Our bagging customers still unload and restack sacks by hand, and two of them have lost shifts to back injuries. We want a palletizing robot with a gripper for sacks, complete down to the floor, to sell for that work.

1. Volume: 500 a year.
2. Payload 180 kg including the gripper, at a reach of 3,195 mm from the turning axis.
3. Sacks weigh up to 50 kg and measure about 550 x 400 x 150 mm. They lie lengthwise and crosswise within one pallet. A held sack must not fall if power or air fails.
4. Pallets of 1,200 x 1,000 mm stand anywhere round the robot, short side facing it, centres 2.3 m from its axis. Sacks lie from 150 to 2,000 mm above the floor.
5. Six sacks a minute over a quarter turn.
6. The installation may cover 2.4 x 2.8 m of floor. The site provides M20 anchors.
7. The robot itself, without its gripper and whatever it stands on, weighs at most 1,250 kg and can be carried by forklift.
8. Our existing control cabinet supplies it: 400 V three-phase drives and 24 V. The site has air at 6 bar.
9. The tool face is of the ISO 9409-1 type, with twelve M12 on a 125 mm pitch circle, so that our other grippers fit.
10. Dusty halls, hosed down, 5 to 45 °C: IP65.
11. The main motions need mechanical limits, as ISO 10218-1 requires.
12. Works cost at most €36,000, without the cabinet.

We are a robot builder with machining, sheet-metal, welding, paint and assembly shops. Foundries, forges, moulders, gear cutters, extruders, electronics assemblers and drive makers supply us.

## Design

**Where the sacks lie**

1. *Reach and height.* The farthest sack centre is about 2.71 m from the axis, the nearest about 1.9 m. The tine tips hang about 420 mm under the flange, so clearing a 2.0 m stack by 50 mm puts the flange at 2.47 m.

2. *A serial arm on a pedestal.* A gantry round the same circle needs posts about 6 m apart, against 2.4 x 2.8 m of floor. The links are 1,350 and 1,220 mm, with offsets of 350 and 280: 350 + 1,350 cos 5° + 1,220 + 280 = 3,195 mm. Bolted to the floor, the arm would reach only 2.19 m over the full stack. A 765 mm pedestal on a 20 mm plate lifts the shoulder to 1,460 mm. That gives 2.87 m over the stack and 2.93 m at the bottom layer.

3. *A driven wrist keeps the flange level.* Levelling rods would save a motor but add two linkages, with pivots to grease in dust. A5 needs 180 x 9.81 x 0.28 = 494 N m for the load and about 135 for the wrist. It is rated 1,025.

**Holding 11 kN m at the shoulder**

4. *A gas-loaded cylinder carries most of it.* At full stretch the payload gives 180 x 9.81 x 2.845 = 5.0 kN m and the links about 6 more (estimate). A2 is rated 5.3, so unaided it would need about twice the drive. The cylinder pulls on (60² - 35²) x π/4 = 1,865 mm². At 200 bar that is 37 kN, on a lever of 186 mm: 6.9 kN m. About 4.1 remains for A2.
   A coil spring loses. Rising only from 28 to 37 kN over 235 mm, it would have to deflect about 940 mm in all, while the pins are 606 to 841 mm apart.

5. *Iron near the shoulder, aluminium beyond the elbow.* Base, turntable and upper arm are ductile iron; forearm and swing frame are A356. An iron forearm would weigh some 80 kg more (estimate), adding 1.5 kN m and taking A2 past its rating. The upper arm's waist, about 250 x 228 with 15 mm walls, sees about 6 kN m, or 7 MPa. Stiffness sets it.

**Five joints from two motor sizes**

6. *Bought servo motors and cycloidal reducers.* The reducers' own bearings carry each joint, so no slewing ring is needed, if A1's may take 24 kN m of tipping, and somewhat more while it turns; the maker has still to be asked. Two motor frames serve all axes, which keeps cost and spares down. At 85 % efficiency:

| Axis | Motor x ratio | Gives, N m | Rated, N m | Speed |
|---|---|---|---|---|
| A1 | 26 x 213 | 4,700 | 3,600 | 105°/s |
| A2 | 26 x 243 | 5,370 | 5,300 | 107°/s |
| A3 | 26 x 230 | 5,080 | 4,900 | 114°/s |
| A5 | 7.5 x 161 | 1,026 | 1,025 | 173°/s |
| A6 | 7.5 x 104 | 663 | 600 | 242°/s |

   A3 holds about 4,300 N m at worst (estimate). A1 turns about 3,500 kg m² at full stretch (estimate); its peak of 9,000 N m reaches full speed in 0.7 s.
   A2's carrier hangs on nine M16 at a radius of 103. Peak torque asks 13,300 / 0.103 = 129 kN of friction, and the brake, dropped at speed, 14,600 / 0.103 = 142. Nine screws at about 129 kN and 0.15 give 174.

**Eight lines through a full turn**

7. *A twisting harness.* A slip ring for power, data and air would cost far more. An outside loop would sweep 370° round the base. So A1 is hollow, with its motor 160 mm off the axis. The lines twist between two clamps 620 mm apart: 185° / 0.62 m = 298°/m, against the cables' 360. Five mm of slack lets them shorten. From the turntable a hose follows both links, and thinner leads pass down A6's 60 mm bore.

8. *A stop that lets A1 pass a full turn.* A fixed lug would block before ±185°. A pawl in the base's tower swings 53° each way, pushed by a dog on the turning side, and meets the tower just past the range. A2 and A3 run into polyurethane buffers.

**Taking a soft sack from below**

9. *Two tine combs.* Suction is doubtful on dusty woven sacks, and side clamps squeeze them. Twelve 16 mm tines reach under the sack. Shut, the combs leave about 450 mm at the sack's top; open, about 750 between tips. Each 50 mm air cylinder pulls 990 N on 70 mm: 69 N m. Half a sack at the tips asks 250 x 0.089 = 22. A bistable valve with an inlet check valve keeps them shut without power, and for a time without air.

**Standing on its own weight**

10. *A wide floor plate.* Standing still, the arm tips with about 13 kN m. At A2's peak it is 13.3 + 6.9 + 2.2 = 22, and when A2's brake drops at speed 14.6 + 6.9 + 2.2 = 23.7. On its four feet alone the robot would resist 11. The 2,120 x 2,440 plate brings this to 2,608 kg x 9.81 x 1.06 m = 27 kN m. A1 at full speed adds 180 x 3.195 x 1.83² x 1.33 = 2.6 kN m from the load alone, and more from the links. Eight anchors are there for that and for hard stops; their pull has to be worked out along with the stops' absorbers.

**Made five hundred times a year**

- Large links: cored sand castings. Welded shells need long jigging, and metal moulds this size would not pay back at 500. The process asks for 1.5° draft, walls of 13 to 15 mm in the links, 4 mm of machining stock and openings for the cores.
- Pedestal: sawn 150 mm square tube and laser-cut plate, MIG-welded.
- Pinions and centre gears: 16MnCr5, turned, hobbed and case-hardened, with necks where the hob runs out.
- Pins, tool flange, gland and piston: turned. Cylinder eyes and manifold: flame-cut, then bored.
- Gripper: slotted 40 mm profile, square bar and bent round bar, so it needs no moulds.
- Bought: motors, reducers, accumulators, pressure switch, air cylinders, valve, pillow blocks, connectors, harness clamps.

**Putting it together**

1. Weld and paint the pedestal; press in its round and diamond pins.
2. Build the A1 gear and reducer into the turntable. Fit the pawl and tower cover, and bolt the base on from below.
3. Fit the A1 motor, thread the harness and close both clamps. Lower the unit onto the pins and set eight M24.
4. Hang the upper arm with its A2 reducer, then the forearm, A5 drive and bench-built wrist.
5. Pin in the cylinder, plug in its pressure switch and charge it to 150 bar with the arm upright.
6. Lay the hose, fill with oil, zero the axes, fit the gripper.

For service, motors come off with their pinions, and a gauge shows the cylinder's pressure. Support the arm before releasing it or taking off a motor, which carries its axis's brake.

**Against the brief**

- Volume: the processes suit 500 a year.
- 180 kg at 3,195 mm: met on holding torque, with A2 at 4.1 of 5.3 kN m, A3 at 4.3 of 4.9 and A5 at 0.63 of 1.03.
- Sack size and weight: met, 400 mm wide in a gap of 450, 22 of 69 N m, and 50 + 44 for the gripper = 94 of 180 kg. Grip on real sacks, and holding time without air: to be tested. Keeping hold of a sack when power fails: met by the bistable valve while air lasts; when air fails: **missed**. Trapped air leaks away, so each cylinder needs a spring-applied rod lock that the supply air holds open.
- Lengthwise and crosswise: **missed**. The air cylinders stand beside the wrist and leave about 95° of A6. One pallet needs about 104°, since A1 also turns the sack. They must move below the flange, clear of the wrist; the layout, with room for the rod locks, and what it costs in gripper depth, has to be worked out.
- Pallet positions and stack height: met by the links, as long as the gripper grows no more than 0.25 m deeper: at the farthest sack the wrist can rise √(2.57² - 2.08²) = 1.51 m over the shoulder, and now needs 1.26. Clearance to neighbouring stacks to be tested.
- Six a minute: about 7 s a cycle (estimate), to be tested.
- Floor: met, 2.12 x 2.44 of 2.4 x 2.8 m. The low rails overhang the M20 anchor holes, so the floor must be drilled from a template first.
- Arm mass: met, 1,093 of 1,250 kg, with fork slots through the base.
- Cabinet supply and air: voltage and air met, with 400 V motors, 24 V brakes and valve, and cylinders sized at 6 bar. Current isn't shown: the motors' 3 x 5.5 + 2 x 2 = 20.5 kW exceed the cabinet's √3 x 400 x 25 = 17.3 kVA, so the cycle's draw has to be worked out.
- Tool face: met, twelve M12 on 125.
- IP65 and temperature: reducers, motors and boxes are sealed; to be tested.
- Mechanical limits: fitted on A1, A2 and A3; **missed** on all three at full speed, other conformity to be tested. A1's pads absorb about 35 J (estimate), enough for slow manual mode at 250 mm/s, 3,500 x 0.078² / 2 = 11 J, once the drive has cut out. After a hit at speed, pawl, pin and dog are replaced. But full speed at full stretch brings 3,500 x 1.83² / 2 = 5.9 kJ, which ISO 10218-1 wants stopped; in the pads' 10 mm that takes 590 kN. A1 needs crush absorbers that yield over about 15° (0.26 rad), which the harness can follow at 323°/m, with pawl, pin, dog and tower sized for 5.9 / 0.26 + 9 = 32 kN m, the drive still pushing. On A2 and A3 the load alone brings 180 x 2.845² x 1.87² / 2 = 2.5 kJ and 180 x 1.5² x 1.99² / 2 = 0.8 kJ. Over 13 mm of polyurethane that is 195 and 62 kN, while a buffer's one M16 screw grips with 129 x 0.15 = 19. Both need longer absorbers, and the counterbalance cylinder more stroke to go with A2's. A5 and A6 have no hard stop.
- Cost: not shown to keep within €36,000; the parts list, with the pieces still missing, has to be priced before release. Two motor frames, sand castings, the twisting harness and stock sections serve it.

One more trade-off: if the cylinder loses its gas, A2 must hold 11 kN m, over its rating though under its 13.3 peak. The gauge therefore belongs in the daily check, and a pressure switch in the same manifold stops the robot below 130 bar. Charged to 150 at 20 °C, the cylinder falls only to 142 in a hall at 5 °C. Left there at full stretch it settles at 189, and a fast rise then cools the gas: 189 / 1.33^1.4 = 127 bar, a false stop. So park the arm upright; for waits at full stretch during work, the switch needs a lower setting or a delay, still to be chosen. At 130 bar it still gives 4.5 kN m, which leaves A2 6.5, still over its 5.3 rating; the motor's thermistor keeps it from holding that for long. The large motors have 60 N m brakes, which hold 60 x 243 = 14.6 kN m on A2; 45 N m would hold only 10.9. Dropped at speed, they pass the peaks of A1, A2 and A3, but cycloidal reducers bear about twice their peak in an emergency stop.

The rod locks, the air cylinders' new place, and the absorbers for A1, A2 and A3 with the stronger stop parts and longer counterbalance stroke aren't in the model below yet, and I'm holding its release for all of them.

design.py (build123d, millimetres) builds the pieces and their assembly, and ends with product, the parts list, where each made piece names the folder of its shop programs. Its other words: bodies: what moves as one, the first standing still; joins: how the copies of a body hold; joints: a tree, each at 0 in the pose drawn; loops: pins that close a linkage; couples: gears, screws, belts and cables; followers: pushed along until they touch; cables: drawn only; order: each copy with the way it comes from, and how far; show: about six seconds of the product at work; stands: false if it is held, hung or bolted down; mounted: what a wall, door or bench holds; pushed: stays until it is moved on; carries: the load of its use; yearly: how many are made in a year; spec: the ratings, loads, sizes and flows of such a product; drives: what moves each axis; tools: tool points with their payload. Part 1 of 4:

FILE: design.py
"""Five-axis palletizing robot, 180 kg at 3195 reach, on its pedestal, with a tine gripper for sacks."""

import math
from collections import namedtuple
from functools import cache

from build123d import *


# ---------------------------------------------------------------- Axes
SHOULDER_OUT, SHOULDER_UP = 350, 675
UPPER_LONG, FORE_LONG = 1350, 1220
WRIST_OUT, WRIST_DOWN = 280, 250
A1, A2, A3 = -5, -137, 146
RANGES = {"A1": (-185, 185), "A2": (-140, -5), "A3": (0, 155), "A5": (-135, 60), "A6": (-350, 350)}
# N m rated and peak, degrees a second. Ratios 213, 243, 230, 161 and 104; no torque is above the reducer's, or the motor's at 85 % efficiency.
RATINGS = {"A1": (3600, 9000, 105), "A2": (5300, 13300, 107), "A3": (4900, 12200, 114), "A5": (1025, 2700, 173), "A6": (600, 1600, 242)}

# ---------------------------------------------------------------- Shop sizes
STOCK, DRAFT, FIXTURE_D = 4, 1.5, 8.5  # on the castings
FIXTURE_BOSS = 16  # where a fixture hole starts on a slope
LEAD, EDGE_BREAK = 0.8, 0.5  # lead-in chamfers, and those on cut edges that a hand meets
CAST_EDGE = STOCK + 1  # the cast chamfer round a machined face: 1 is left of it
PLAY, PRESS = 0.06, 0.04  # on the diameter
PITCH = {3: 0.5, 4: 0.7, 5: 0.8, 6: 1, 8: 1.25, 10: 1.5, 12: 1.75, 16: 2, 20: 2.5, 24: 3}
CLEAR = {3: 3.4, 4: 4.5, 5: 5.5, 6: 6.6, 8: 9, 10: 11, 12: 13.5, 16: 17.5, 24: 26}
DRILL_POINT = 140

# ---------------------------------------------------------------- Reducers and motors, insides
Reducer = namedtuple("Reducer", "flange flange_t spigot deep case_pcd case_m case_n race carrier bearing_w disc_w seal_w "
                                "out_pcd out_m out_step bore pins pin_pcd pin_d throw cam module sun planet planet_w torque kg")
REDUCERS = {
    "A1": Reducer(flange=476, flange_t=25, spigot=390, deep=69, case_pcd=430, case_m=12, case_n=18, race=360, carrier=316, bearing_w=28, disc_w=24, seal_w=12,
                  out_pcd=276, out_m=16, out_step=15, bore=112, pins=60, pin_pcd=344, pin_d=10, throw=2, cam=40, module=2, sun=75, planet=48, planet_w=16, torque=3900, kg=100),
    "A2": Reducer(flange=372, flange_t=22, spigot=316, deep=75, case_pcd=344, case_m=12, case_n=18, race=288, carrier=246, bearing_w=24, disc_w=23, seal_w=10,
                  out_pcd=206, out_m=16, out_step=30, bore=40, pins=52, pin_pcd=274, pin_d=9, throw=1.8, cam=46, module=1.5, sun=18, planet=84, planet_w=15, torque=5400, kg=66),
    "A3": Reducer(flange=325, flange_t=22, spigot=278, deep=66, case_pcd=302, case_m=12, case_n=16, race=250, carrier=216, bearing_w=22, disc_w=21, seal_w=10,
                  out_pcd=158, out_m=16, out_step=20, bore=34, pins=52, pin_pcd=237, pin_d=8, throw=1.6, cam=40, module=1.25, sun=20, planet=88, planet_w=14, torque=4900, kg=50),
    "A5": Reducer(flange=221, flange_t=14, spigot=185, deep=38, case_pcd=203, case_m=8, case_n=12, race=160, carrier=136, bearing_w=12, disc_w=12, seal_w=7,
                  out_pcd=108, out_m=10, out_step=30, bore=28, pins=40, pin_pcd=151, pin_d=6, throw=1.2, cam=24, module=1, sun=18, planet=72, planet_w=9, torque=1225, kg=14),
    "A6": Reducer(flange=246, flange_t=16, spigot=208, deep=48, case_pcd=228, case_m=8, case_n=12, race=184, carrier=160, bearing_w=15, disc_w=15, seal_w=7,
                  out_pcd=138, out_m=8, out_step=30, bore=68, pins=52, pin_pcd=176, pin_d=6, throw=1.1, cam=22, module=1.25, sun=66, planet=36, planet_w=10, torque=980, kg=18),
}
R1, R2, R3, R5, R6 = REDUCERS.values()
SPIGOT_LONG, CASE_RELIEF = 15, 14  # beyond its spigot a case is this much smaller
CARRIER_PROUD, CARRIER_PILOT = 6, 4
PLANET_GAP = 2

Motor = namedtuple("Motor", "side corner long cap cap_long flange_t pilot pilot_long pcd m shaft race bearing_w stator rotor module teeth socket draw plug_at rating kg")
BIG = Motor(side=180, corner=240, long=210, cap=110, cap_long=40, flange_t=16, pilot=130, pilot_long=6, pcd=215, m=12, shaft=40, race=68, bearing_w=15,
            stator=160, rotor=96, module=1.25, teeth=20, socket=24, draw=8, plug_at=180, rating="5.5 kW, 26 N m, 65 N m peak, to 4500 rpm, 60 N m", kg=24)
SMALL = Motor(side=100, corner=132, long=204, cap=92, cap_long=14, flange_t=10, pilot=80, pilot_long=5, pcd=115, m=8, shaft=25, race=47, bearing_w=12,
              stator=88, rotor=50, module=1, teeth=17, socket=16, draw=5, plug_at=110, rating="2 kW, 7.5 N m, 20 N m peak, to 5000 rpm, 14 N m", kg=8)
MOTORS = {"A1": BIG, "A2": BIG, "A3": BIG, "A5": SMALL, "A6": SMALL}
A5_CUP, A5_SPIGOT = 70, 8  # the flange between the A5 motor and its reducer
MOTOR_FACE = {"A1": -190, "A2": 75, "A3": -120, "A5": -A5_CUP - A5_SPIGOT, "A6": -119}  # along each reducer's axis, from the face of its case flange
SOCKET_D, SOCKET_HIGH, SOCKET_APART = 23, 14, 34  # M23 power and signal sockets

# The spur stage and cable tube of the two hollow axes
Stage = namedtuple("Stage", "module pinion wheel wide gap journal race relief bearing_w tube tube_bore seal seal_w press")
STAGES = {"A1": Stage(module=2.5, pinion=20, wheel=108, wide=20, gap=17, journal=130, race=165, relief=150, bearing_w=18, tube=110, tube_bore=100, seal=130, seal_w=12, press=0.04),
          "A6": Stage(module=2, pinion=27, wheel=96, wide=14, gap=13, journal=75, race=95, relief=86, bearing_w=10, tube=65, tube_bore=60, seal=80, seal_w=8, press=0.02)}
S1, S6 = STAGES.values()
TUBE_SEATS = {"A1": 24, "A6": 11}
RING_GAP = 1  # a bearing seat's floor bears on the outer ring, and stands this far off the inner one

# ---------------------------------------------------------------- Pedestal
FLOOR_PLATE = (2120, 2440, 20)
PEDESTAL, PEDESTAL_HIGH, TOP_T = 1100, 765, 25
TUBE, TUBE_WALL, TUBE_R = 150, 6, 12
FOOT, FOOT_T = 300, 15
LOW_RAIL = 240
ANCHORS, ANCHOR_D = [(sx * a, sy * b) for a, b in ((285, 400), (400, 285)) for sx in (1, -1) for sy in (1, -1)], 22  # for the site's M20 anchors

# ---------------------------------------------------------------- Base
BASE_SIDE, BASE_ROUND, BASE_FOOT_T, BASE_WALL, BASE_DECK = 830, 1000, 28, 21, 27
BASE_LOW, BASE_TOP, BASE_SHOULDER = (690, 700, 130), (500, 560, 95), 195  # length, width, corner radius
BASE_BOLTS = [(sx * a, sy * b) for a, b in ((275, 370), (370, 275)) for sx in (1, -1) for sy in (1, -1)]
BASE_BOLT_SEAT = 26
BASE_PINS, BASE_PIN_D = [(0, 385), (0, -385)], 20
BASE_NECK, BASE_WEB = 350, 36
FORK_SLOT = [(140, 92), (262, 92), (222, 165), (118, 165)]
TOWER_TURN, TOWER_FACE, TOWER_STEP, TOWER_TOP = 50, 345, 231, 338
PAWL_OUT, PAWL_FLOOR, PAWL_PIN, PAWL_BOSS = 325, 257, 20, 30  # the pawl swings over the dog
TOWER_SCREWS = [(366, 35), (366, -35)]
JUNCTION_AT, JUNCTION_WAY, EARTH_STUD = (-385, 0, 105), (172, 112, 34), (-385, 150)

# ---------------------------------------------------------------- Turntable
RIM_D, RIM_LOW, RIM_HIGH, DECK = 480, 280, 378, 446
SCALLOP_W, SCALLOP_H, SCALLOP_DEEP = 30, 40, 14
# Rows of a lofted body: x, y from and to, z from and to, fullness, parting
HULL = [(-512, -200, -40, 540, 686, 3, 640), (-400, -194, 4, 496, 686, 3, 640), (-325, -178, 84, 432, 686, 3.2, 640), (-240, -160, 150, 394, 692, 3.5, 640),
        (-100, -140, 190, 382, 715, 3.5, 640), (30, -112, 195, 380, 770, 3.5, 640), (150, -38, 172, 380, 838, 3.5, 640), (250, -16, 144, 396, 878, 3.5, 640),
        (340, -14, 124, 436, 890, 3.5, 640), (562, -14, 108, 450, 890, 3.5, 640)]
HULL_ENDS, HULL_WALL = dict(start=(60, "y"), end=(210, "y")), 13
CHEEK_FACE, CHEEK_RING, CHEEK_MOUTH = 140, 320, 290
A2_BOSS_D, A2_BOSS_ROOT = 286, -60  # from the carrier's face
A2_FLARE, A2_FLARE_FROM, A2_FILLET = 35, -5, 12  # the boss flares into the cheek by this angle, and the motor's recess has a fillet behind it
WELL = [(-282, -116), (-62, -116), (90, -34), (90, 124), (-200, 124), (-282, 96)]  # the open top round the A1 motor
HULL_WINDOW = [(-215, 640), (-20, 505), (70, 640)]
HOSE_PORT, HOSE_PORT_D = (-8, -134, 508), 96
CONVERTER_AT = (-458, -118, 478)
HOSE_EAR = (57, -219, 420)
HULL_TOP, RIM_PAD = 891, 243  # flats that the casting stands on for machining
TAIL_FIXING, TAIL_BOSSES = [(-300, y) for y in (-110, -35, 30)], (424, 411, 417)

# ---------------------------------------------------------------- Upper arm: x along it, y to its back, z along A2 away from the turntable
UPPER_PARTING = 200
UPPER_ROWS = [(*row, (4.6, 3.4), UPPER_PARTING) for row in (
    (-60, -186, 262, 150, 345), (20, -186, 260, 150, 352), (120, -192, 234, 150, 362), (260, -174, 196, 156, 376), (430, -147, 167, 165, 392), (650, -124, 140, 170, 404),
    (900, -118, 132, 166, 394), (1120, -130, 140, 158, 354), (1330, -148, 150, 152, 312), (1500, -148, 150, 152, 294))]
UPPER_ENDS, UPPER_WALL = dict(end=(149, "z")), 15
HUB_D, HUB_FACE, UPPER_CROWN = 380, 80, 402
MOUTH = [(-20, 138), (25, 92), (78, 42), (112, -25), (106, -95), (78, -160), (40, -215)]
NOSE_PIN, NOSE_R = (20, 195), 62
ELBOW_OPENING, ELBOW_WEB = 228, 30
CORE_HOLES, CORE_HOLE_D = [(480, 0), (930, 0)], 64  # on the inner side
ARM_EYES = [(520, -58), (672, -58)]  # they also serve as fixture holes
BULKHEAD_AT, BULKHEAD_T, BULKHEAD_WINDOW, BULKHEAD_WINDOW_UP = 150, 20, (220, 84, 40), 296  # it stands on the hub, and the hose runs through it
GUSSET = [(-220, 150), (-140, 150), (-140, 210), (-180, 280), (-220, 280)]  # between the front wall and the hub
FORK_END = 145

# ---------------------------------------------------------------- Forearm: x along it, y up, z as the upper arm
FORE_PARTING = 60
FORE_ROWS = [(*row, 3.6, FORE_PARTING) for row in (
    (-222, -160, 186, -80, 100), (0, -171, 192, -90, 100), (200, -116, 190, -84, 104), (400, -82, 176, -64, 122), (600, -82, 154, -38, 146),
    (850, -94, 126, -2, 186), (1060, -116, 120, 30, 218), (1200, -124, 120, 33, 226), (1344, -124, 120, 33, 226))]
FORE_ENDS, FORE_WALL = dict(start=(150, "z"), end=(123, "z")), 13
FORE_FACE, TIP_FACE = 105, 28
FORE_BACK, FORE_BELLY, TIP_CROWN = -83, -167, 221  # flats that it stands on for machining
ELBOW_FIXING, ELBOW_BOSSES = [(-166, -88), (-108, 152)], (-69, -61)
TIP_D, TIP_BORE = 232, 150
LOAD_PADS, LOAD_PAD_TOP = (-95, 275), 206

# ---------------------------------------------------------------- Wrist: from A5, x forward, z up
POT_D, POT_TOP, POT_LOW, POT_NOSE, POT_NOSE_W = 276, -79, -228, 458, 120
SWING_BACK = 118  # the cheek's far face
SWING_ROWS = [(-96, 69, SWING_BACK, -96, 96, 3.5, 0), (10, 69, SWING_BACK, -106, 93, 3.5, -4), (100, 69, SWING_BACK, -151, 50, 3.5, -51), (154, 52, 108, -178, 14, 3, -80),
              (205, 38, 102, -186, -30, 2.6, -105), (275, 46, 106, -180, -86, 2.6, -130)]
SWING_ENDS, SWING_WEB = dict(start=(96, "y")), 38
SWING_RIB, SWING_RIB_AT, SWING_RIB_T = [(16, -90), (70, -90), (70, -15), (16, -82)], 152, 22  # from the pot's rim up the cheek
TOOL_D, TOOL_T, TOOL_PCD, TOOL_PILOT, TOOL_PIN = 172, 22, 125, 80, 10  # ISO 9409-1-125 with twelve M12

# ---------------------------------------------------------------- Buffers
BUFFER_D, BUFFER_LONG, BUFFER_GRIP, BUFFER_M, LUG_D = 44, 40, 24, 16, 44  # the lugs meet them 2 degrees past each end of the range
A2_STOP_R, A2_LUG, A2_BUFFERS, A2_BUFFER_SEAT = 226, -135, (18, -143), 80
A3_STOP_R, A3_BUFFERS, A3_LUG_TIP = 192, (-10, 165), FORE_FACE + 14

# ---------------------------------------------------------------- Counterbalance
# Charged to 150 bar with the upper arm upright, it reaches 200 bar, 37 kN and 6900 N m with the arm lowered.
# That leaves A2 4100 N m at most to hold, whether the robot is empty or carries its full load.
BALANCE_PIVOT, BALANCE_SIDE = (-450, 620), 245
EYE_D, EYE_W, EYE_NECK = 110, 50, 62
PIVOT_D, PIVOT_LONG, PIVOT_HEAD, BUSH_D = 40, 106, 8, 44
BARREL_D, BARREL_BORE, BARREL_LONG, BOTTOM_T = 80, 60, 286, 12
MANIFOLD_AT, MANIFOLD_T, MANIFOLD_D, MANIFOLD_LONG, MANIFOLD_W, GALLERY = 346, 54, 104, 290, 44, 24
SEAL_FACE = 2  # the depth of the manifold's spot faces, for its bonded seals
GLAND_D, GLAND_LONG, GLAND_T, GLAND_PCD = 62, 20, 18, 82
PISTON_LONG, PISTON_THREAD, ROD_D, ROD_LONG, ROD_THREAD = 48, 28, 35, 405, 34
ROD_EYE_D, ROD_EYE_NECK = 78, 75
ACCUMULATOR_D, ACCUMULATOR_LONG, ACCUMULATOR_OUT, GAUGE_OUT = 122, 160, 112, 80
ACCUMULATOR_WALL = 9
SWITCH_LONG = 34  # the pressure switch, up to its plug

# ---------------------------------------------------------------- Electrical boxes
BOX, BOX_WALL, BOX_PORT = (200, 140, 60), 5, 56
BOX_SCREWS = [(x, y) for x in (42, -42) for y in (30, -30)]
LID, GASKET_WINDOW = (*BOX[:2], 12), (188, 128, 40)
LID_T, GASKET_T, GASKET_SQUEEZED = 12, 2, 1.7
LID_SCREWS = [(x, y) for x in (89, -89) for y in (59, -59)]
BOARD, BOARD_R, STANDOFF = (160, 100, 1.6), 5, 8
BOARD_SCREWS = [(x, y) for x in (74, 0, -74) for y in (44, -44)]
POWER_INLET, POWER_CUTOUT = (0, 26), (112, 35)  # size 24 B rectangular connector
POWER_SCREWS = [(x, POWER_INLET[1] + y) for x in (65, -65) for y in (16, -16)]
SIGNAL_INLETS, AIR_INLET, INLET_DEEP = [(-58, -32), (-16, -32)], (24, -32), 34
SWITCH_INLET, SWITCH_RIM = (-64, 0), 3  # the pressure switch's socket in the converter's lid
BOARD_PLUGS = [(x, y) for y in (12, -12) for x in (28, 0, -28)]
HOSE_D, BRANCH_D = 46, 36

# ---------------------------------------------------------------- The harness through A1: it twists between two clamps on the axis
TWIST_FROM, TWIST_LONG, TWIST_SLACK = 125, 620, 5  # the lower clamp's face over the foot, the way from there to the upper clamp, and the lines' spare length
LINES = {"data": 7, "A2": 14, "A1": 14, "A3": 14, "A5": 10, "A6": 10, "tool": 7, "air": 10}  # their diameters, in their order round the axis
LINES_R, LINES_WEB, LINES_BEND = 18, 3, 66  # the ring that they stand in, the rubber between them, and its bend under the lower clamp
CLAMP, CLAMP_BORE, CLAMP_GAP, CLAMP_SCREWS, CLAMP_RECESS = (86, 30, 66), 54, 0.8, [(33, 0), (-33, 0)], 8  # DIN 3015-1, group 6
CLAMP_PLATE, CLAMP_BOSS, CLAMP_BOSS_TOP, CLAMP_SQUEEZE = (88, 30, 3), 12, 6.5, 2
STAY_W, STAY_T, STAY_BEND, STAY_CORNER, STAY_HEAD = 60, 8, 10, 8, (96, 44)  # the clamps' brackets
STAY_TOE, STAY_ROOT, STAY_NECK, STAY_SCREWS = 108, 60, 20, [(16, 94), (-16, 94)]
STAY_SUNK, STAY_PLAY = 3, 0.3

# ---------------------------------------------------------------- Gripper: from the tool flange, x along the combs
ADAPTER, RING_HIGH = (280, 260, 20), 10
PROFILE, SLOT_W, SLOT_LIP, SLOT_DEEP = 40, 8.2, 4.3, 12.6  # slot 8 system
FRAME_X, FRAME_Y, INNER_RAIL, END_RAIL = 460, 580, 110, 248
ADAPTER_SCREWS = [(x, y) for x in (120, 70, -70, -120) for y in (INNER_RAIL, -INNER_RAIL)]
SHAFT_D, SHAFT_OUT, SHAFT_FLATS = 20, 228, 16
BLOCK_H, BLOCK_LONG, BLOCK_WIDE, BLOCK_BOLTS, BLOCK_FOOT, BLOCK_RING = 33.3, 127, 38, 95, 14, 28.2  # UCP204
CHEEK_AT, CHEEK_T = 238, 12
BAR, BAR_LONG, BAR_AT, BARS_APART, RAKE_LEAN = 20, 640, (-22, -102), 96, 9  # the upper bar's place is from the shaft, inward and up
TINES, TINE_PITCH, TINE_D, TINE_EDGE = 6, 116, 16, 2
TINE_TOP, TINE_LEG, TINE_BEND, TINE_R, TINE_TIP = 14, 168, 82, 28, 140
LEVER_LONG, LEVER_TILT, LEVER_T, LEVER_PIN = 70, 42, 15, 16
BRACKET, TRUNNION_UP, TRUNNION_D, TRUNNION_W = (60, 90, 8), 72, 16, 75
BRACKET_SCREWS = (24, 48)
AIR_BORE, AIR_STROKE, AIR_SIDE, AIR_LONG, AIR_CAP, AIR_ROD, AIR_REACH = 50, 50, 62, 156, 34, 20, 37  # ISO 15552
AIR_THREAD = 13.16, 1.337  # G1/4
CLEVIS_LONG = 72
VALVE_AT, VALVE_HIGH = 108, 22
VALVE_SOCKET, VALVE_PLUG_LONG = (VALVE_AT, -56), 28  # M12
VALVE_SCREWS, VALVE_PORTS = [(VALVE_AT, y) for y in (18, -18)], [(VALVE_AT + x, y) for y in (36, -36) for x in (-11, 11)]


# ================================================================ Lofted bodies
def section(x, y0, y1, z0, z1, n, mid, slope):
    """The outline across X at x: y0 to y1 wide at height mid, z0 to z1 high. n: 2 an ellipse, 3 full, 5 nearly square; (above, below) if they differ.
    Both halves lean in from mid by slope, the draft."""
    y, half, edges = (y0 + y1) / 2, (y1 - y0) / 2, []
    for way, high, power in zip((1, -1), (z1 - mid, z0 - mid), n):
        full, lean = (2 ** (-1 / power) - 0.5) / 0.375, min(slope * abs(high), 0.6 * half)
        quarter = [(half, 0), (half - lean * full, high * full), ((half - lean) * full, high), (0, high)]
        for side, points in ((way, quarter), (-way, quarter[::-1])):
            edges.append(Edge.make_bezier(*[(x, y + side * u, mid + v) for u, v in points]))
    return Wire(edges)


def rounded(s, depth, how):
    """Rows that close the end s over depth: a "dome", a barrel about "y" or "z" (which narrows at its tip, for draft), or "flat" with an edge of that radius."""
    x, y0, y1, z0, z1, n, mid = s
    y, out = (y0 + y1) / 2, []
    for f in (0.12, 0.2, 0.3, 0.4, 0.5, 0.6, 0.7, 0.8, 0.87, 0.93, 0.97, 0.99, 1):
        fy, fz = {"dome": (f, f), "y": (1, f), "z": (f, 1 - (1 - f) ** 4 * 1.3), "flat": (1, 1)}[how]
        edge = abs(depth) * (1 - f) * (how == "flat")
        out.append((x + depth * (1 - math.sqrt(1 - f * f)), y + (y0 - y) * fy + edge, y + (y1 - y) * fy - edge, mid + (z0 - mid) * fz + edge, mid + (z1 - mid) * fz - edge, n, mid))
    return out


def even(rows):
    """Rows at even steps, on curves that pass through the given ones and never overshoot them: a loft through uneven sections bulges."""
    flat = [(*r[:5], *(r[5] if isinstance(r[5], tuple) else (r[5], r[5])), r[6]) for r in rows]
    steps = [math.hypot(b[0] - a[0], max(abs(v - u) for u, v in zip(a[1:5], b[1:5]))) for a, b in zip(flat, flat[1:])]
    rates = [[(v - u) / h for u, v in zip(a, b)] for a, b, h in zip(flat, flat[1:], steps)]
    slopes = [rates[0], *([2 * p * q / (p + q) if p * q > 0 else 0 for p, q in zip(a, b)] for a, b in zip(rates, rates[1:])), rates[-1]]
    out, count = [], min(max(round(sum(steps) / 15), 20), 40)
    for i in range(count):
        s, k = i * sum(steps) / (count - 1), 0
        while k < len(steps) - 1 and s > steps[k]:
            s, k = s - steps[k], k + 1
        t, h = s / steps[k], steps[k]
        r = [(1 + 2 * t) * (1 - t) ** 2 * a + t * (1 - t) ** 2 * h * p + t * t * (3 - 2 * t) * b + t * t * (t - 1) * h * q for a, b, p, q in zip(flat[k], flat[k + 1], slopes[k], slopes[k + 1])]
        out.append((*r[:5], (r[5], r[6]), r[7]))
    return out


def laid(rows, wall, start, end, past):
    rows = [(*r[:5], r[5] if len(r) > 5 else 2.5, r[6] if len(r) > 6 else (r[3] + r[4]) / 2) for r in rows]
    if wall:
        slope = lambda k, i: (rows[min(k + 1, len(rows) - 1)][i] - rows[max(k - 1, 0)][i]) / (rows[min(k + 1, len(rows) - 1)][0] - rows[max(k - 1, 0)][0])
        rows = [(r[0], *(r[i] + wall * math.hypot(1, slope(k, i)) * (1 if i % 2 else -1) for i in range(1, 5)), *r[5:]) for k, r in enumerate(rows)]
    for way, how in ((1, start), (-1, end)):
        first, rest = (rows[0], rows[1:]) if way > 0 else (rows[-1], rows[-2::-1])
        first = (first[0] + way * (wall if how else -past * bool(wall)), *first[1:])
        rows = ((rounded(first, way * max(how[0] - wall, 1), how[1]) if how else [first]) + rest)[::way]
    return even(rows)


def body(rows, wall=0.0, start=None, end=None):
    """A smooth solid along X through rows (x, y0, y1, z0, z1, n, mid). start, end: (depth, "y" or "z") closes that end as a barrel; None cuts it square.
    With wall: the room inside, which runs past an open end."""
    rows = laid(rows, wall, start, end, 1)
    near = [(rows[max(k - 1, 0)], rows[min(k + 1, len(rows) - 1)]) for k in range(len(rows))]
    steep = [min(math.hypot(1, max(abs(b[1] - a[1]), abs(b[2] - a[2])) / (b[0] - a[0])), 4) for a, b in near]
    return Solid.make_loft([section(*r, math.tan(math.radians(DRAFT)) * s) for r, s in zip(rows, steep)])


# ================================================================ Features
UP = (Align.CENTER, Align.CENTER, Align.MIN)

# Machined features of one side of a piece, in that side's plane, whose z points out of the metal.
Side = namedtuple("Side", "name plane cuts")
Seat = namedtuple("Seat", "name d floor top cored spots fit broken", defaults=(0, ((0, 0),), False, False))  # a round face or bore; a fit or a broken mouth has a lead-in
Pad = namedtuple("Pad", "name size floor top spots", defaults=(((0, 0),),))  # an open flat face
Pocket = namedtuple("Pocket", "name size floor top at")  # a shallow recess with a lead-in; size: length, width, corner radius
Holes = namedtuple("Holes", "name kind d top depth spots fine point", defaults=(None, DRILL_POINT))  # kind: drill, ream or tap; fine: a pitch that isn't the coarse one


def polar(radius, angle, about=(0, 0)):
    return about[0] + radius * math.cos(math.radians(angle)), about[1] + radius * math.sin(math.radians(angle))


def circle_of(pcd, count, start=0):
    return [polar(pcd / 2, start + 360 * k / count) for k in range(count)]


def turned_by(spots, angle):
    return [polar(math.hypot(x, y), angle + math.degrees(math.atan2(y, x))) for x, y in spots]


def rod(d, z0, z1, spots=((0, 0),), plane=Plane.XY, mode=Mode.ADD):
    """Cylinders from z0 to z1 on a plane."""
    with Locations(*[plane.location * Pos(x, y, min(z0, z1)) for x, y in spots]):
        Cylinder(d / 2, abs(z1 - z0), align=UP, mode=mode)


def bore(d, z0, z1, spots=((0, 0),), plane=Plane.XY):
    rod(d, z0, z1, spots, plane, Mode.SUBTRACT)


def lathed(profile):
    """The solid that a closed (radius, z) outline sweeps about z."""
    with BuildPart() as part:
        with BuildSketch(Plane.XZ):
            with BuildLine():
                Polyline(*profile, close=True)
            make_face()
        revolve(axis=Axis.Z)
    return part.part


def revolved(profile, spots=((0, 0),), plane=Plane.XY, mode=Mode.ADD):
    shape = lathed(profile)
    add([plane.location * Pos(x, y) * shape for x, y in spots], mode=mode)


def drafted(root, tip, edge):
    """Levels from root to tip, each with what it gains a side over the tip's size; edge: a chamfer round the tip."""
    return [(root, abs(tip - root) * math.tan(math.radians(DRAFT))), *[(tip - math.copysign(edge, tip - root), 0)] * bool(edge), (tip, -edge)]


def boss(d, root, tip, spots=((0, 0),), plane=Plane.XY, mode=Mode.ADD, edge=0):
    """A cast round, d across at its tip, that widens by the draft toward its root."""
    revolved([(0, root), *[(d / 2 + g, z) for z, g in drafted(root, tip, edge)], (0, tip)], spots, plane, mode)


def block(size, root, tip, spots=((0, 0),), plane=Plane.XY, mode=Mode.ADD, edge=0):
    """A cast pad (length, width, corner radius at its tip), drafted like a boss."""
    for x, y in spots:
        loft([plane.location * Pos(x, y, z) * rounded_rectangle(size[0] + 2 * g, size[1] + 2 * g, size[2] + g) for z, g in drafted(root, tip, edge)], ruled=True, mode=mode)


def rounded_rectangle(length, width, radius):
    with BuildSketch() as sketch:
        RectangleRounded(length, width, radius)
    return sketch.face()


def rounded_polygon(corners, radius=0):
    with BuildSketch() as sketch:
        with BuildLine():
            Polyline(*corners, close=True)
        make_face()
        if radius:
            fillet(sketch.vertices(), radius)
    return sketch.face()


def prism(face, z0, z1, plane=Plane.XY, mode=Mode.ADD):
    extrude(plane.location * Pos(0, 0, z0) * face, amount=z1 - z0, dir=plane.z_dir, mode=mode)


def flatten(origin, way):
    """Takes the crown off a rounded side."""
    with Locations(Plane(origin, z_dir=way)):
        Box(600, 600, 20, align=UP, mode=Mode.SUBTRACT)


def pitch_of(holes):
    return holes.fine or PITCH[holes.d]


def drilled(holes):
    """Diameter and full depth of the drill that goes ahead of a tap or reamer."""
    if holes.kind == "tap":
        return round(holes.d - pitch_of(holes) + 0.01, 1), holes.depth + 3 * pitch_of(holes)
    return (holes.d - 0.15, holes.depth + 1) if holes.kind == "ream" else (holes.d, holes.depth)


def machine(sides):
    """Cuts the faces, seats and holes of each side."""
    for _, plane, cuts in sides:
        for cut in cuts:
            if isinstance(cut, Pad):
                with Locations(*[plane.location * Pos(x, y, cut.floor) for x, y in cut.spots]):
                    Box(*cut.size, cut.top - cut.floor + 1, align=UP, mode=Mode.SUBTRACT)
                continue
            if isinstance(cut, Pocket):
                (long, wide, corner), levels = cut.size, ((cut.floor, 0), (cut.top - LEAD, 0), (cut.top, LEAD), (cut.top + 1, LEAD))
                loft([plane.location * Pos(*cut.at, z) * rounded_rectangle(long + 2 * g, wide + 2 * g, corner + g) for z, g in levels], ruled=True, mode=Mode.SUBTRACT)
                continue
            r = cut.d / 2
            if isinstance(cut, Seat):
                mouth = [(r, cut.top - LEAD), (r + LEAD, cut.top), (r + LEAD, cut.top + 1)] if cut.fit or cut.broken else [(r, cut.top + 1)]
                outline = [(0, cut.floor), (r, cut.floor), *mouth, (0, cut.top + 1)]
            else:
                d, depth = drilled(cut)
                full = cut.top - (cut.depth if cut.kind == "tap" else depth)
                step = [(d / 2, full), (r, full)] if cut.kind == "tap" else [(r, full)] * (cut.kind == "ream")
                point = d / 2 / math.tan(math.radians(cut.point / 2))
                outline = [(0, cut.top - depth - point), (d / 2, cut.top - depth), *step, (r, cut.top + 1), (0, cut.top + 1)]
            revolved(outline, cut.spots, plane, Mode.SUBTRACT)


# ================================================================ Where reducers and motors meet the links
def case_top(r):
    return 2 * r.bearing_w + 2 * r.disc_w + r.seal_w + 5 - r.deep


def out_face(r):
    return case_top(r) + CARRIER_PROUD


def case_spots(r):
    return circle_of(r.case_pcd, r.case_n, 180 / r.case_n)


def out_spots(r):
    """The carrier's screws stand in three groups, over its posts."""
    return [polar(r.out_pcd / 2, post + a) for post in (60, 180, 300) for a in range(-30, 31, r.out_step)]


def crank_spots(r):
    return circle_of(r.module * (r.sun + r.planet), 3)


def motor_spots(m, about=(0, 0)):
    return [polar(m.pcd / 2, a, about) for a in (45, 135, 225, 315)]


def motor_offset(axis):
    s = STAGES.get(axis)
    return s.module * (s.pinion + s.wheel) / 2 if s else 0


def stage_levels(axis):
    """Depths behind a hollow reducer's flange: the wheel's near face, the upper bearing's near face and its floor."""
    r, s = REDUCERS[axis], STAGES[axis]
    wheel = r.deep + PLANET_GAP + r.planet_w + 1 + s.gap
    return wheel, wheel + s.wide + 4, wheel + s.wide + 4 + s.bearing_w


def case_seat(r, face_d, top=STOCK, broken=False):
    cored = r.spigot - 2 * STOCK
    return [Seat("reducer face", face_d, 0, top, cored - 6, broken=broken), Seat("reducer seat", r.spigot, -SPIGOT_LONG - 2, 0, cored - 4, fit=True),
            Holes("reducer screws", "tap", r.case_m, 0, 2 * r.case_m + 4, case_spots(r))]


def carrier_seat(r, face_d, web, cored=0):
    """z = 0 is the carrier's face."""
    return [Seat("carrier boss", face_d, CARRIER_PILOT, CARRIER_PILOT + STOCK, cored), Seat("carrier seat", r.carrier, 0, CARRIER_PILOT, cored, fit=True),
            Holes("carrier screws", "drill", CLEAR[r.out_m], 0, web + STOCK + 2, out_spots(r))]


def motor_seat(m, about=(0, 0), cored=0, top=STOCK):
    return [Seat("motor face", m.corner + 4, 0, top, cored, [about]), Seat("motor pilot", m.pilot, -m.pilot_long - 1, 0, cored, [about], True),
            Holes("motor screws", "tap", m.m, 0, m.m + 10, motor_spots(m, about))]


def stage_seats(axis):
    s, (_, near, floor) = STAGES[axis], stage_levels(axis)
    cored = s.tube - 2 * STOCK
    return [Seat("bearing boss", s.race + 30, -near, STOCK - near, cored), Seat("bearing seat", s.race - s.press, -floor, -near, cored, fit=True),
            Seat("inner ring relief", s.relief, -floor - RING_GAP, -floor, cored), Seat("seal seat", s.seal, -floor - RING_GAP - s.seal_w, -floor - RING_GAP, cored, fit=True)]


def fixture_holes(plane, depth, spots):
    """Drilled first, right through: the casting is screwed to its fixtures by them"""
    return Side("fixture holes", plane, [Holes("fixture holes", "drill", FIXTURE_D, 0, depth, spots)])


def fixture_bosses(spots, tips):
    """Cast flats for the drill to start on"""
    for spot, tip in zip(spots, tips):
        boss(FIXTURE_BOSS, tip + FIXTURE_BOSS + 8, tip, [spot], edge=1)


def buffer_seats(spots, z, face_d):
    return [Seat("buffer faces", face_d, z, z + STOCK, 0, spots), Holes("buffer screws", "tap", BUFFER_M, z, 30, spots)]


def stay_seat(axis_x, top):
    """The recess and threads for a clamp bracket's foot."""
    wide, start, end = STAY_W + 2 * STAY_PLAY, STAY_W / 2, STAY_TOE + STAY_PLAY
    return [Pocket("bracket seat", (wide, end - start, STAY_CORNER + STAY_PLAY), top - STAY_SUNK, top, (axis_x, (start + end) / 2)),
            Holes("bracket screws", "tap", 8, top - STAY_SUNK, 15, [(axis_x + x, y) for x, y in STAY_SCREWS])]


def oil_port(spots, floor, top, way):
    """A plug's seat, and the drilling that leads on into the gear room."""
    return [*small_port("oil plug", spots, floor, top), Holes("oil way", "drill", 10, floor - 16, way, spots)]


def small_port(name, spots, floor, top, d=16, depth=14):
    """A spot face and a thread, for a plug or cartridge."""
    return [Seat(name + " face", d + 14, floor, top, 0, spots), Holes(name, "tap", d, floor, depth, spots, 1.5)]


# ================================================================ Base
BASE_SEAT = RIM_LOW - out_face(R1)
TOWER = Plane.XY.rotated((0, 0, TOWER_TURN))
JUNCTION = Plane(JUNCTION_AT, x_dir=(0, 1, 0), z_dir=(-1, 0, 0))

BASE_SIDES = [
    Side("underside", Plane((0, 0, 0), x_dir=(1, 0, 0), z_dir=(0, 0, -1)), [
        Pad("foot, sides", (BASE_SIDE, 104), 0, STOCK, [(0, 368), (0, -368)]), Pad("foot, ends", (104, 660), 0, STOCK, [(368, 0), (-368, 0)]),
        Pad("foot, corners", (90, 90), 0, STOCK, [(x, y) for x in (285, -285) for y in (285, -285)]),
        Seat("screw ring", R1.out_pcd + 32, BASE_WEB - BASE_SEAT, BASE_WEB - BASE_SEAT + STOCK, 90), *stay_seat(0, BASE_WEB - BASE_SEAT),
        Seat("bolt holes", CLEAR[24], -BASE_FOOT_T - 0.5, 0, 0, BASE_BOLTS),
        Holes("locating holes", "ream", BASE_PIN_D, 0, 17, BASE_PINS, point=118)]),
    Side("top", Plane((0, 0, BASE_SEAT), x_dir=(-1, 0, 0), z_dir=(0, 0, 1)), [
        *carrier_seat(R1, BASE_NECK + 10, BASE_WEB, 90),
        Seat("tube seat", S1.tube, -TUBE_SEATS["A1"], 0, 90, fit=True),
        Seat("cable bore", S1.tube_bore, -BASE_WEB - 1, -24, 90),
        Seat("bolt faces", 50, BASE_BOLT_SEAT - BASE_SEAT, BASE_FOOT_T - BASE_SEAT, 0, BASE_BOLTS),
        Seat("earth face", 32, BASE_BOLT_SEAT - BASE_SEAT, BASE_FOOT_T - BASE_SEAT, 0, turned_by([EARTH_STUD], 180)),
        Holes("earth screw", "tap", 8, BASE_BOLT_SEAT - BASE_SEAT, 15, turned_by([EARTH_STUD], 180)),
        Seat("tower top", 150, TOWER_TOP - BASE_SEAT, TOWER_TOP + STOCK - BASE_SEAT, 0, [polar(-365, TOWER_TURN)]),
        Holes("cover screws", "tap", 10, TOWER_TOP - BASE_SEAT, 20, turned_by(TOWER_SCREWS, TOWER_TURN + 180)),
        Seat("pawl face", PAWL_BOSS + 8, PAWL_FLOOR - BASE_SEAT, PAWL_FLOOR + STOCK - BASE_SEAT, 0, [polar(-PAWL_OUT, TOWER_TURN)]),
        Holes("pawl pin", "ream", PAWL_PIN, PAWL_FLOOR - BASE_SEAT, 26, [polar(-PAWL_OUT, TOWER_TURN)], point=118)]),
    Side("rear", JUNCTION, [Holes("plate screws", "tap", 5, 0, 14, LID_SCREWS)])]
BASE_FIXING = [fixture_holes(Plane.XY.offset(BASE_SHOULDER), 30, [(x, y) for x in (195, -195) for y in (140, -140)])]


def base_frustum(inset, low, high):
    """Two sections of the flared wall, inset from its outside."""
    share = [(z - BASE_FOOT_T) / (BASE_SHOULDER - BASE_FOOT_T) for z in (low, high)]
    return [Pos(0, 0, z) * rounded_rectangle(*(a + (b - a) * t - k * inset for a, b, k in zip(BASE_LOW, BASE_TOP, (2, 2, 1)))) for z, t in zip((low, high), share)]


def base_scoops(grow):
    """The hollow between the fork slots on each side."""
    for way in (1, -1):
        loft([Pos(0, way * (y + 80), z) * rounded_rectangle(wide + 2 * grow, 160 + 2 * grow, 24 + grow) for y, z, wide in ((272, 100 - grow, 130), (244, 200, 176))], mode=Mode.SUBTRACT)


@cache
def base_skin():
    with BuildPart() as skin:
        loft(base_frustum(0, BASE_FOOT_T - 2, BASE_SHOULDER))
        fillet(skin.edges().group_by(Axis.Z)[-1], 18)
        base_scoops(0)
        with BuildSketch(Plane.XY.offset(-STOCK)) as foot:
            Rectangle(BASE_SIDE, BASE_SIDE)
            Circle(BASE_ROUND / 2, mode=Mode.INTERSECT)
            fillet(foot.vertices(), 50)
        extrude(amount=BASE_FOOT_T + STOCK, taper=DRAFT)
        top = BASE_SEAT + CARRIER_PILOT + STOCK
        revolved([(0, BASE_SHOULDER - 1), (232, BASE_SHOULDER - 1), (BASE_NECK / 2 + 6, 208), (BASE_NECK / 2 + 1, 213), (BASE_NECK / 2, top), (0, top)])
        loft([TOWER.location * Pos(x, 0, z) * rounded_rectangle(*size) for x, z, size in ((335, BASE_FOOT_T - 1, (190, 116, 24)), (327, TOWER_STEP, (146, 112, 20)))])
        loft([TOWER.location * Pos(x, 0, z) * rounded_rectangle(*size) for x, z, size in ((TOWER_FACE + 27, TOWER_STEP - 1, (54, 110, 19)), (367, TOWER_TOP + STOCK, (38, 104, 14)))])
        block((56, 60, 12), TOWER_STEP - 1, PAWL_FLOOR - STOCK, [(PAWL_OUT + 11, 0)], TOWER)
        boss(PAWL_BOSS, PAWL_FLOOR - STOCK - 1, PAWL_FLOOR + STOCK, [(PAWL_OUT, 0)], TOWER)
        block((BOX[0] + 2, BOX[1] + 14, 12), -140, 0, [(0, 6)], JUNCTION)
    return skin.part


@cache
def base_room():
    """The bell's inside, the fork slots and the passage to the connector plate."""
    with BuildPart() as room:
        loft(base_frustum(BASE_WALL * 1.15, -STOCK, BASE_SHOULDER - BASE_DECK))
        fillet(room.edges().group_by(Axis.Z)[-1], 12)
        base_scoops(BASE_WALL)
        ring, heads = R1.out_pcd / 2 + 14, BASE_SEAT - BASE_WEB
        revolved([(0, 160), (ring + 16, 160), (ring + 8, heads + 1), (ring + 1, heads + 1), (ring, heads - STOCK), (0, heads - STOCK)])
        boss(S1.tube_bore - 2 * STOCK - 2, 170, BASE_SEAT + 40)
        for way in (1, -1):
            prism(rounded_polygon([(way * x, z) for x, z in FORK_SLOT], 14), -360, 360, Plane.XZ)
        block(JUNCTION_WAY, -170, 12, plane=JUNCTION)
    return room.part


def make_base():
    with BuildPart() as base:
        add(base_skin())
        add(base_room(), mode=Mode.SUBTRACT)
        machine(BASE_FIXING + BASE_SIDES)
    return base.part


# ================================================================ Turntable
A1_SEAT = Plane((0, 0, RIM_LOW), x_dir=(-1, 0, 0), z_dir=(0, 0, -1))
A1_MOTOR = Plane((-motor_offset("A1"), 0, RIM_LOW - MOTOR_FACE["A1"]), x_dir=(1, 0, 0), z_dir=(0, 0, 1))
A2_CARRIER = Plane((SHOULDER_OUT, out_face(R2) - HUB_FACE, SHOULDER_UP), x_dir=(1, 0, 0), z_dir=(0, -1, 0))
A2_MOTOR = Plane((SHOULDER_OUT, MOTOR_FACE["A2"] - HUB_FACE, SHOULDER_UP), x_dir=(1, 0, 0), z_dir=(0, 1, 0))
A2_WEB = MOTOR_FACE["A2"] - out_face(R2)
CONVERTER = Plane(CONVERTER_AT, x_dir=(0, 1, 0), z_dir=(0, 0, -1))
TAIL = Plane((BALANCE_PIVOT[0], EYE_W / 2 + 0.5 - BALANCE_SIDE, BALANCE_PIVOT[1]), x_dir=(1, 0, 0), z_dir=(0, -1, 0))
TAIL_FLOOR, TAIL_STOCK = EYE_W + 1 - PIVOT_LONG, RIM_D / 2 + 1 + TAIL.origin.Y  # the boss is cast level with the rim, as a foot
A2_BUFFER_SPOTS, A2_BUFFER_FACE = [polar(A2_STOP_R, a) for a in A2_BUFFERS], A2_BUFFER_SEAT + A2_CARRIER.origin.Y
RIM_BACK = Plane((0, RIM_PAD, 0), x_dir=(-1, 0, 0), z_dir=(0, 1, 0))
A1_OIL, A1_FILL, A1_ZERO = [(0, 345)], [(motor_offset("A1") + 56, 92)], [(34, 358)]
PORT = Plane(HOSE_PORT, x_dir=(1, 0, 0), z_dir=(0, -1, 0))
PORT_X, PORT_Y, PORT_Z = TAIL.to_local_coords(PORT.origin)


def holder_seat(x, y, z):
    return [Seat("holder face", 48, z, z + STOCK + 4, 0, [(x, y)]), Holes("holder screw", "tap", 8, z, 18, [(x, y)])]


TURNTABLE_SIDES = [
    Side("A1 seat", A1_SEAT, [*case_seat(R1, RIM_D + 10), *stage_seats("A1")]),
    Side("converter pad", CONVERTER, [Pad("box pad", (134, 110), 0, STOCK), Seat("cable port", BOX_PORT, -34, 0), Holes("box screws", "tap", 6, 0, 14, BOX_SCREWS)]),
    Side("A1 motor seat", A1_MOTOR, [
        Pad("motor face", (BIG.side + 10, BIG.side + 10), 0, STOCK), *motor_seat(BIG)[1:], Seat("pinion bore", 62, -24, -BIG.pilot_long - 1),
        Seat("tube bore", S1.tube + 4, -32, -16, 90, [(motor_offset("A1"), 0)]), *oil_port(A1_FILL, -26, -24, 26),
        *stay_seat(motor_offset("A1"), DECK - A1_MOTOR.origin.Z)]),
    Side("A2 seat", A2_CARRIER, [*carrier_seat(R2, 300, A2_WEB, 50), *buffer_seats(A2_BUFFER_SPOTS, A2_BUFFER_FACE, 62)]),
    Side("tail", TAIL, [Seat("pivot face", 104, 0, TAIL_STOCK, 26), Seat("pivot seat", PIVOT_D, TAIL_FLOOR, 0, fit=True), Holes("pivot screw", "tap", 12, TAIL_FLOOR, 22, [(0, 0)]),
                        Seat("grommet seat", HOSE_PORT_D, PORT_Z - 11, PORT_Z, 80, [(PORT_X, PORT_Y)])]),
    Side("A2 motor seat", A2_MOTOR, [*motor_seat(BIG, cored=50), Seat("screw heads", 26, -17, 0, 0, out_spots(R2))]),
    Side("rim", RIM_BACK, [*oil_port(A1_OIL, -6, 0, 37), *small_port("cartridge", A1_ZERO, -10, 0, 10)]),
    Side("hose ear", Plane.XY, [Holes("holder screw", "tap", 8, HOSE_EAR[2], 18, [HOSE_EAR[:2]])])]
TURNTABLE_FIXING = [fixture_holes(Plane.XY.offset(700), 320, TAIL_FIXING), fixture_holes(Plane.XY.offset(HULL_TOP), 450, [(382, 32), (382, 55)]),
                    fixture_holes(Plane.XZ.offset(190), 390, [(-110, 655), (170, 690), (500, 570)])]


@cache
def turntable_drum():
    with BuildPart() as drum:
        with BuildSketch(Plane.XZ):
            with BuildLine():
                Polyline((130, DECK), (0, DECK), (0, RIM_LOW - STOCK), (RIM_D / 2 - 1.5, RIM_LOW - STOCK), (RIM_D / 2 + 1, RIM_HIGH))
                RadiusArc((RIM_D / 2 + 1, RIM_HIGH), (130, DECK), -135)
            make_face()
        revolve(axis=Axis.Z)
    return drum.part


def flare_r(z):
    return A2_BOSS_D / 2 + (A2_FLARE_FROM - z) * math.tan(math.radians(A2_FLARE))


@cache
def turntable_skin():
    with BuildPart() as skin:
        add(body(HULL, **HULL_ENDS))
        add(turntable_drum())
        face = CHEEK_FACE - A2_MOTOR.origin.Y
        revolved([(0, 60), (CHEEK_RING / 2 + 30, 60), (CHEEK_RING / 2 + 4, face - 4), (CHEEK_RING / 2, face), (0, face)], plane=A2_MOTOR)
        boss(A2_BOSS_D, A2_BOSS_ROOT, CARRIER_PILOT + STOCK, plane=A2_CARRIER, edge=CAST_EDGE)
        revolved([(0, A2_FLARE_FROM), *[(flare_r(z), z) for z in (A2_FLARE_FROM, A2_BOSS_ROOT)], (0, A2_BOSS_ROOT)], plane=A2_CARRIER)
        boss(54, -95, A2_BUFFER_FACE + STOCK, A2_BUFFER_SPOTS, A2_CARRIER, edge=CAST_EDGE)
        boss(92, -60, TAIL_STOCK, plane=TAIL)
        boss(HOSE_PORT_D + 18, -50, 0, plane=PORT)
        block((120, 92, 16), HULL_TOP - 50, HULL_TOP, [(SHOULDER_OUT - 10, 55)])
        block((96, 88, 10), -16, 0, [(0, 330)], RIM_BACK)
        boss(40, HOSE_EAR[2] - 42, HOSE_EAR[2], [HOSE_EAR[:2]])
        block((120, 96, 22), -150, STOCK, plane=CONVERTER)
        fixture_bosses(TAIL_FIXING, TAIL_BOSSES)
    return skin.part

@cache
def turntable_room():
    """The hull's inside, with its open top, window and hose port."""
    with BuildPart() as room:
        add(body(HULL, HULL_WALL, **HULL_ENDS))
        prism(rounded_polygon(WELL, 30), 630, 900)
        prism(rounded_polygon(HULL_WINDOW, 18), -240, -100, Plane.XZ)
        boss(HOSE_PORT_D - 9, -114, 20, plane=PORT)
        add(turntable_drum(), mode=Mode.SUBTRACT)
        block((186, 186, 34), -90, STOCK, plane=A1_MOTOR, mode=Mode.SUBTRACT)
        rod(CHEEK_MOUTH + 2 * HULL_WALL, -60, 220, plane=A2_MOTOR, mode=Mode.SUBTRACT)
        rod(50, -50, 20, A2_BUFFER_SPOTS, A2_CARRIER, Mode.SUBTRACT)
        rod(84, 0, -88, plane=TAIL, mode=Mode.SUBTRACT)
        block((14, 90, 4), 0, -200, [(0, 30)], TAIL, Mode.SUBTRACT)  # a rib behind the pivot
        block((44, 60, 8), 0, -87, [(0, 40)], TAIL, Mode.SUBTRACT)  # the boss is fed through this neck
        block((66, 66, 24), -94, -30, plane=CONVERTER)  # the signal cables' way
        block((60, 130, 24), -92, -44, [(0, 40)], CONVERTER)
    return room.part


@cache
def turntable_gear_room():
    _, near, _ = stage_levels("A1")
    wall = R1.spigot / 2 - STOCK + 1
    with BuildPart() as room:
        revolved([(0, 40), (wall, 40), (wall - 1, -94), (150, 2 - near), (95, 2 - near), (93, STOCK - near), (51, STOCK - near), (50, -180), (0, -180)], plane=A1_SEAT)
        boss(68, -100, -22, plane=A1_MOTOR)  # round the pinion
        block((116, 150, 40), -66, -22, [(2, 0)], A1_MOTOR)
    return room.part


@cache
def turntable_motor_room():
    floor = CHEEK_MOUTH / 2 - 6
    with BuildPart() as room:
        revolved([(0, -70), (26, -70), (28, STOCK), (BIG.corner / 2, STOCK), (BIG.corner / 2 + 2, -1), (floor, -1), (CHEEK_MOUTH / 2 + 2, 230), (0, 230)], plane=A2_MOTOR)
        fillet(room.edges().filter_by(GeomType.CIRCLE).filter_by(lambda edge: math.isclose(edge.radius, floor)), A2_FILLET)
    return room.part


def turntable_pivot_room():
    return TAIL.location * lathed([(0, 30), (16, 30), (14, TAIL_FLOOR + STOCK), (0, TAIL_FLOOR + STOCK)])


def scallops():
    """The notches in the rim, between the reducer's screws."""
    with BuildPart() as notches:
        with BuildSketch(Plane.XY.offset(RIM_LOW - STOCK - 1)):
            with PolarLocations(RIM_D / 2, R1.case_n):
                RectangleRounded(2 * SCALLOP_DEEP, SCALLOP_W, 9)
        extrude(amount=SCALLOP_H + STOCK + 1, taper=2)
    return notches.part


def turntable_rooms():
    return [turntable_room(), turntable_gear_room(), turntable_motor_room(), turntable_pivot_room(), scallops()]


def make_turntable():
    with BuildPart() as turntable:
        add(turntable_skin())
        for room in turntable_rooms():
            add(room, mode=Mode.SUBTRACT)
        machine(TURNTABLE_FIXING + TURNTABLE_SIDES)
    return turntable.part


# ================================================================ Upper arm
A2_SEAT = Plane((0, 0, HUB_FACE), x_dir=(1, 0, 0), z_dir=(0, 0, -1))
A3_CARRIER = Plane((UPPER_LONG, 0, FORE_FACE + out_face(R3)), x_dir=(1, 0, 0), z_dir=(0, 0, -1))
ELBOW_HEADS = A3_CARRIER.origin.Z + ELBOW_WEB
FORK = (BALANCE_SIDE - 26, BALANCE_SIDE + 26)  # the gap for the rod eye
NOSE_FACE = 298
NOSE_FLOOR = NOSE_FACE - PIVOT_LONG + 0.5  # the pin seats on its end, so that its screw doesn't pinch the fork
A2_OIL, A2_ZERO = [(-128, 20), (40, -122)], [(-143, 82)]
HUB_TOP = UPPER_PARTING + 6

UPPER_SIDES = [
    Side("A2 seat", A2_SEAT, case_seat(R2, HUB_D + 8)),
    Side("A3 seat", A3_CARRIER, carrier_seat(R3, R3.carrier + 44, ELBOW_WEB)),
    Side("elbow", Plane((UPPER_LONG, 0, ELBOW_HEADS), x_dir=(1, 0, 0), z_dir=(0, 0, 1)), [Seat("screw face", R3.out_pcd + 28, 0, STOCK)]),
    Side("nose", Plane.XY, [
        Seat("pin recess", 76, NOSE_FACE, 356, 0, [NOSE_PIN]), Seat("pin seat", PIVOT_D, NOSE_FLOOR, NOSE_FACE, 0, [NOSE_PIN], True),
        Holes("pin screw", "tap", 12, NOSE_FLOOR, 22, [NOSE_PIN]), *oil_port(A2_OIL, HUB_TOP - 4, HUB_TOP, 8), *small_port("cartridge", A2_ZERO, HUB_TOP - 2, HUB_TOP, 10)])]
UPPER_FIXING = [fixture_holes(Plane.XY.offset(410), 340, [*ARM_EYES, polar(A2_STOP_R, A2_LUG), (UPPER_LONG - A3_STOP_R, 0)])]


def mouth_outline():
    """What is cut off the arm's lower end: round the nose, then the arch over the hub."""
    with BuildSketch() as sketch:
        with BuildLine():
            start = polar(NOSE_R + 12, 80, NOSE_PIN)
            Spline(start, *[polar(NOSE_R, a, NOSE_PIN) for a in (125, 160, 195)], *MOUTH)
            Polyline(MOUTH[-1], (-120, MOUTH[-1][1]), (-120, 290), (start[0], 290), start)
        make_face()
    return sketch.face()


@cache
def upper_hub():
    with BuildPart() as hub:
        boss(HUB_D - 2, HUB_TOP, HUB_FACE - STOCK)
        fillet(hub.edges().filter_by(GeomType.CIRCLE).sort_by(Axis.Z)[-1], 14)
    return hub.part


@cache
def upper_skin():
    with BuildPart() as skin:
        add(body(UPPER_ROWS, **UPPER_ENDS))
        flatten((UPPER_LONG / 2, 0, UPPER_CROWN), (0, 0, 1))
        prism(mouth_outline(), 100, 420, mode=Mode.SUBTRACT)
        add(upper_hub())
        boss(R3.carrier + 30, 190, A3_CARRIER.origin.Z - CARRIER_PILOT - STOCK, [(UPPER_LONG, 0)])
        block((A2_STOP_R - 170 + LUG_D, LUG_D, LUG_D / 2 - 1), 150, HUB_FACE + 4, [((A2_STOP_R + 170) / 2, 0)], Plane.XY.rotated((0, 0, A2_LUG)), edge=1)
        boss(LUG_D, 160, A3_LUG_TIP, [(UPPER_LONG - A3_STOP_R, 0)], edge=1)
    return skin.part


def bulkhead_outline():
    with BuildSketch() as sketch:
        with Locations((0, BULKHEAD_WINDOW_UP)):
            Rectangle(600, 400)
            RectangleRounded(*BULKHEAD_WINDOW, mode=Mode.SUBTRACT)
    return sketch.face()


@cache
def upper_room():
    with BuildPart() as room:
        add(body(UPPER_ROWS, UPPER_WALL, **UPPER_ENDS))
        prism(rounded_polygon([(-100, 136), (70, 136), (105, 200), (105, 300), (-100, 300)], 30), 100, 420, mode=Mode.SUBTRACT)  # the nose is solid
        prism(bulkhead_outline(), BULKHEAD_AT, BULKHEAD_AT + BULKHEAD_T, Plane.YZ, Mode.SUBTRACT)
        prism(rounded_polygon(GUSSET, 10), 0, BULKHEAD_AT + BULKHEAD_T / 2, Plane.YZ, Mode.SUBTRACT)
        prism(rounded_polygon([(-100, FORK[0]), (FORK_END, FORK[0]), (FORK_END, FORK[1]), (-100, FORK[1])], 24), -290, -120, Plane.XZ)  # the fork's gap has a round end
        add(upper_hub(), mode=Mode.SUBTRACT)
        boss(R3.out_pcd + 24, 140, ELBOW_HEADS + STOCK, [(UPPER_LONG, 0)], mode=Mode.SUBTRACT)
        boss(ELBOW_OPENING - 8, 230, 380, [(UPPER_LONG, 0)])
        boss(CORE_HOLE_D, 200, 110, CORE_HOLES)
    return room.part


@cache
def upper_gear_room():
    with BuildPart() as room:
        revolved([(0, 40), (R2.spigot / 2 - 3, 40), (R2.spigot / 2 - 5, -96), (R2.spigot / 2 - 12, -102), (30, -102), (24, -108), (0, -108)], plane=A2_SEAT)
    return room.part


def make_upper_arm():
    with BuildPart() as arm:
        add(upper_skin())
        for room in (upper_room(), upper_gear_room()):
            add(room, mode=Mode.SUBTRACT)
        machine(UPPER_FIXING + UPPER_SIDES)
    return arm.part


# ================================================================ Forearm
A3_SEAT = Plane.XY.offset(FORE_FACE)
A3_MOTOR = Plane((0, 0, FORE_FACE + MOTOR_FACE["A3"]), x_dir=(1, 0, 0), z_dir=(0, 0, -1))
TIP_SEAT = Plane((FORE_LONG, 0, TIP_FACE), x_dir=(1, 0, 0), z_dir=(0, 0, -1))
FORE_TOP = Plane((0, LOAD_PAD_TOP, 0), x_dir=(1, 0, 0), z_dir=(0, 1, 0))
TIP_FRONT = Plane((FORE_LONG + 124, 0, 0), x_dir=(0, 1, 0), z_dir=(1, 0, 0))
A3_BUFFER_SPOTS = [polar(A3_STOP_R, a) for a in A3_BUFFERS]
FORE_HOLDERS = [(215, 130, 110, -17), (440, 72, 130, -18), (1036, 6, 220, 8)]  # x, y, z of the boss, and the hose's direction
A3_OIL, A3_DRAIN, A3_ZERO = [(0, -30)], [(0, 108)], [(90, -60)]

FORE_SIDES = [
    Side("A3 seat", A3_SEAT, [
        *case_seat(R3, R3.flange + 18), *buffer_seats(A3_BUFFER_SPOTS, 0, 56),
        *[cut for x, y, z, _ in FORE_HOLDERS for cut in holder_seat(x, y, z - FORE_FACE)]]),
    Side("A3 motor seat", A3_MOTOR, [*motor_seat(BIG, cored=46), *oil_port(A3_DRAIN, 0, 0, 20)[1:]]),
    Side("A5 seat", TIP_SEAT, [Seat("flange face", TIP_D + 14, 0, STOCK + 4, TIP_BORE - 14), Seat("flange pilot", TIP_BORE + 4, -A5_SPIGOT - 1, 0, TIP_BORE - 14, fit=True),
                               Holes("reducer screws", "tap", R5.case_m, 0, 20, case_spots(R5))]),
    Side("top", FORE_TOP, [
        Pad("load pads", (64, 120), 0, STOCK, [(x, -20) for x in LOAD_PADS]), Holes("load screws", "tap", 12, 0, 18, [(x, y) for x in LOAD_PADS for y in (10, -50)]),
        *oil_port(A3_OIL, -20, -10, 40), *small_port("cartridge", A3_ZERO, -17, -10, 10)])]
FORE_FIXING = [fixture_holes(Plane.XY.offset(200), 300, [*ELBOW_FIXING, (250, -10), (940, 40)]), fixture_holes(FORE_TOP, 340, [(195, -10), (700, -70)])]
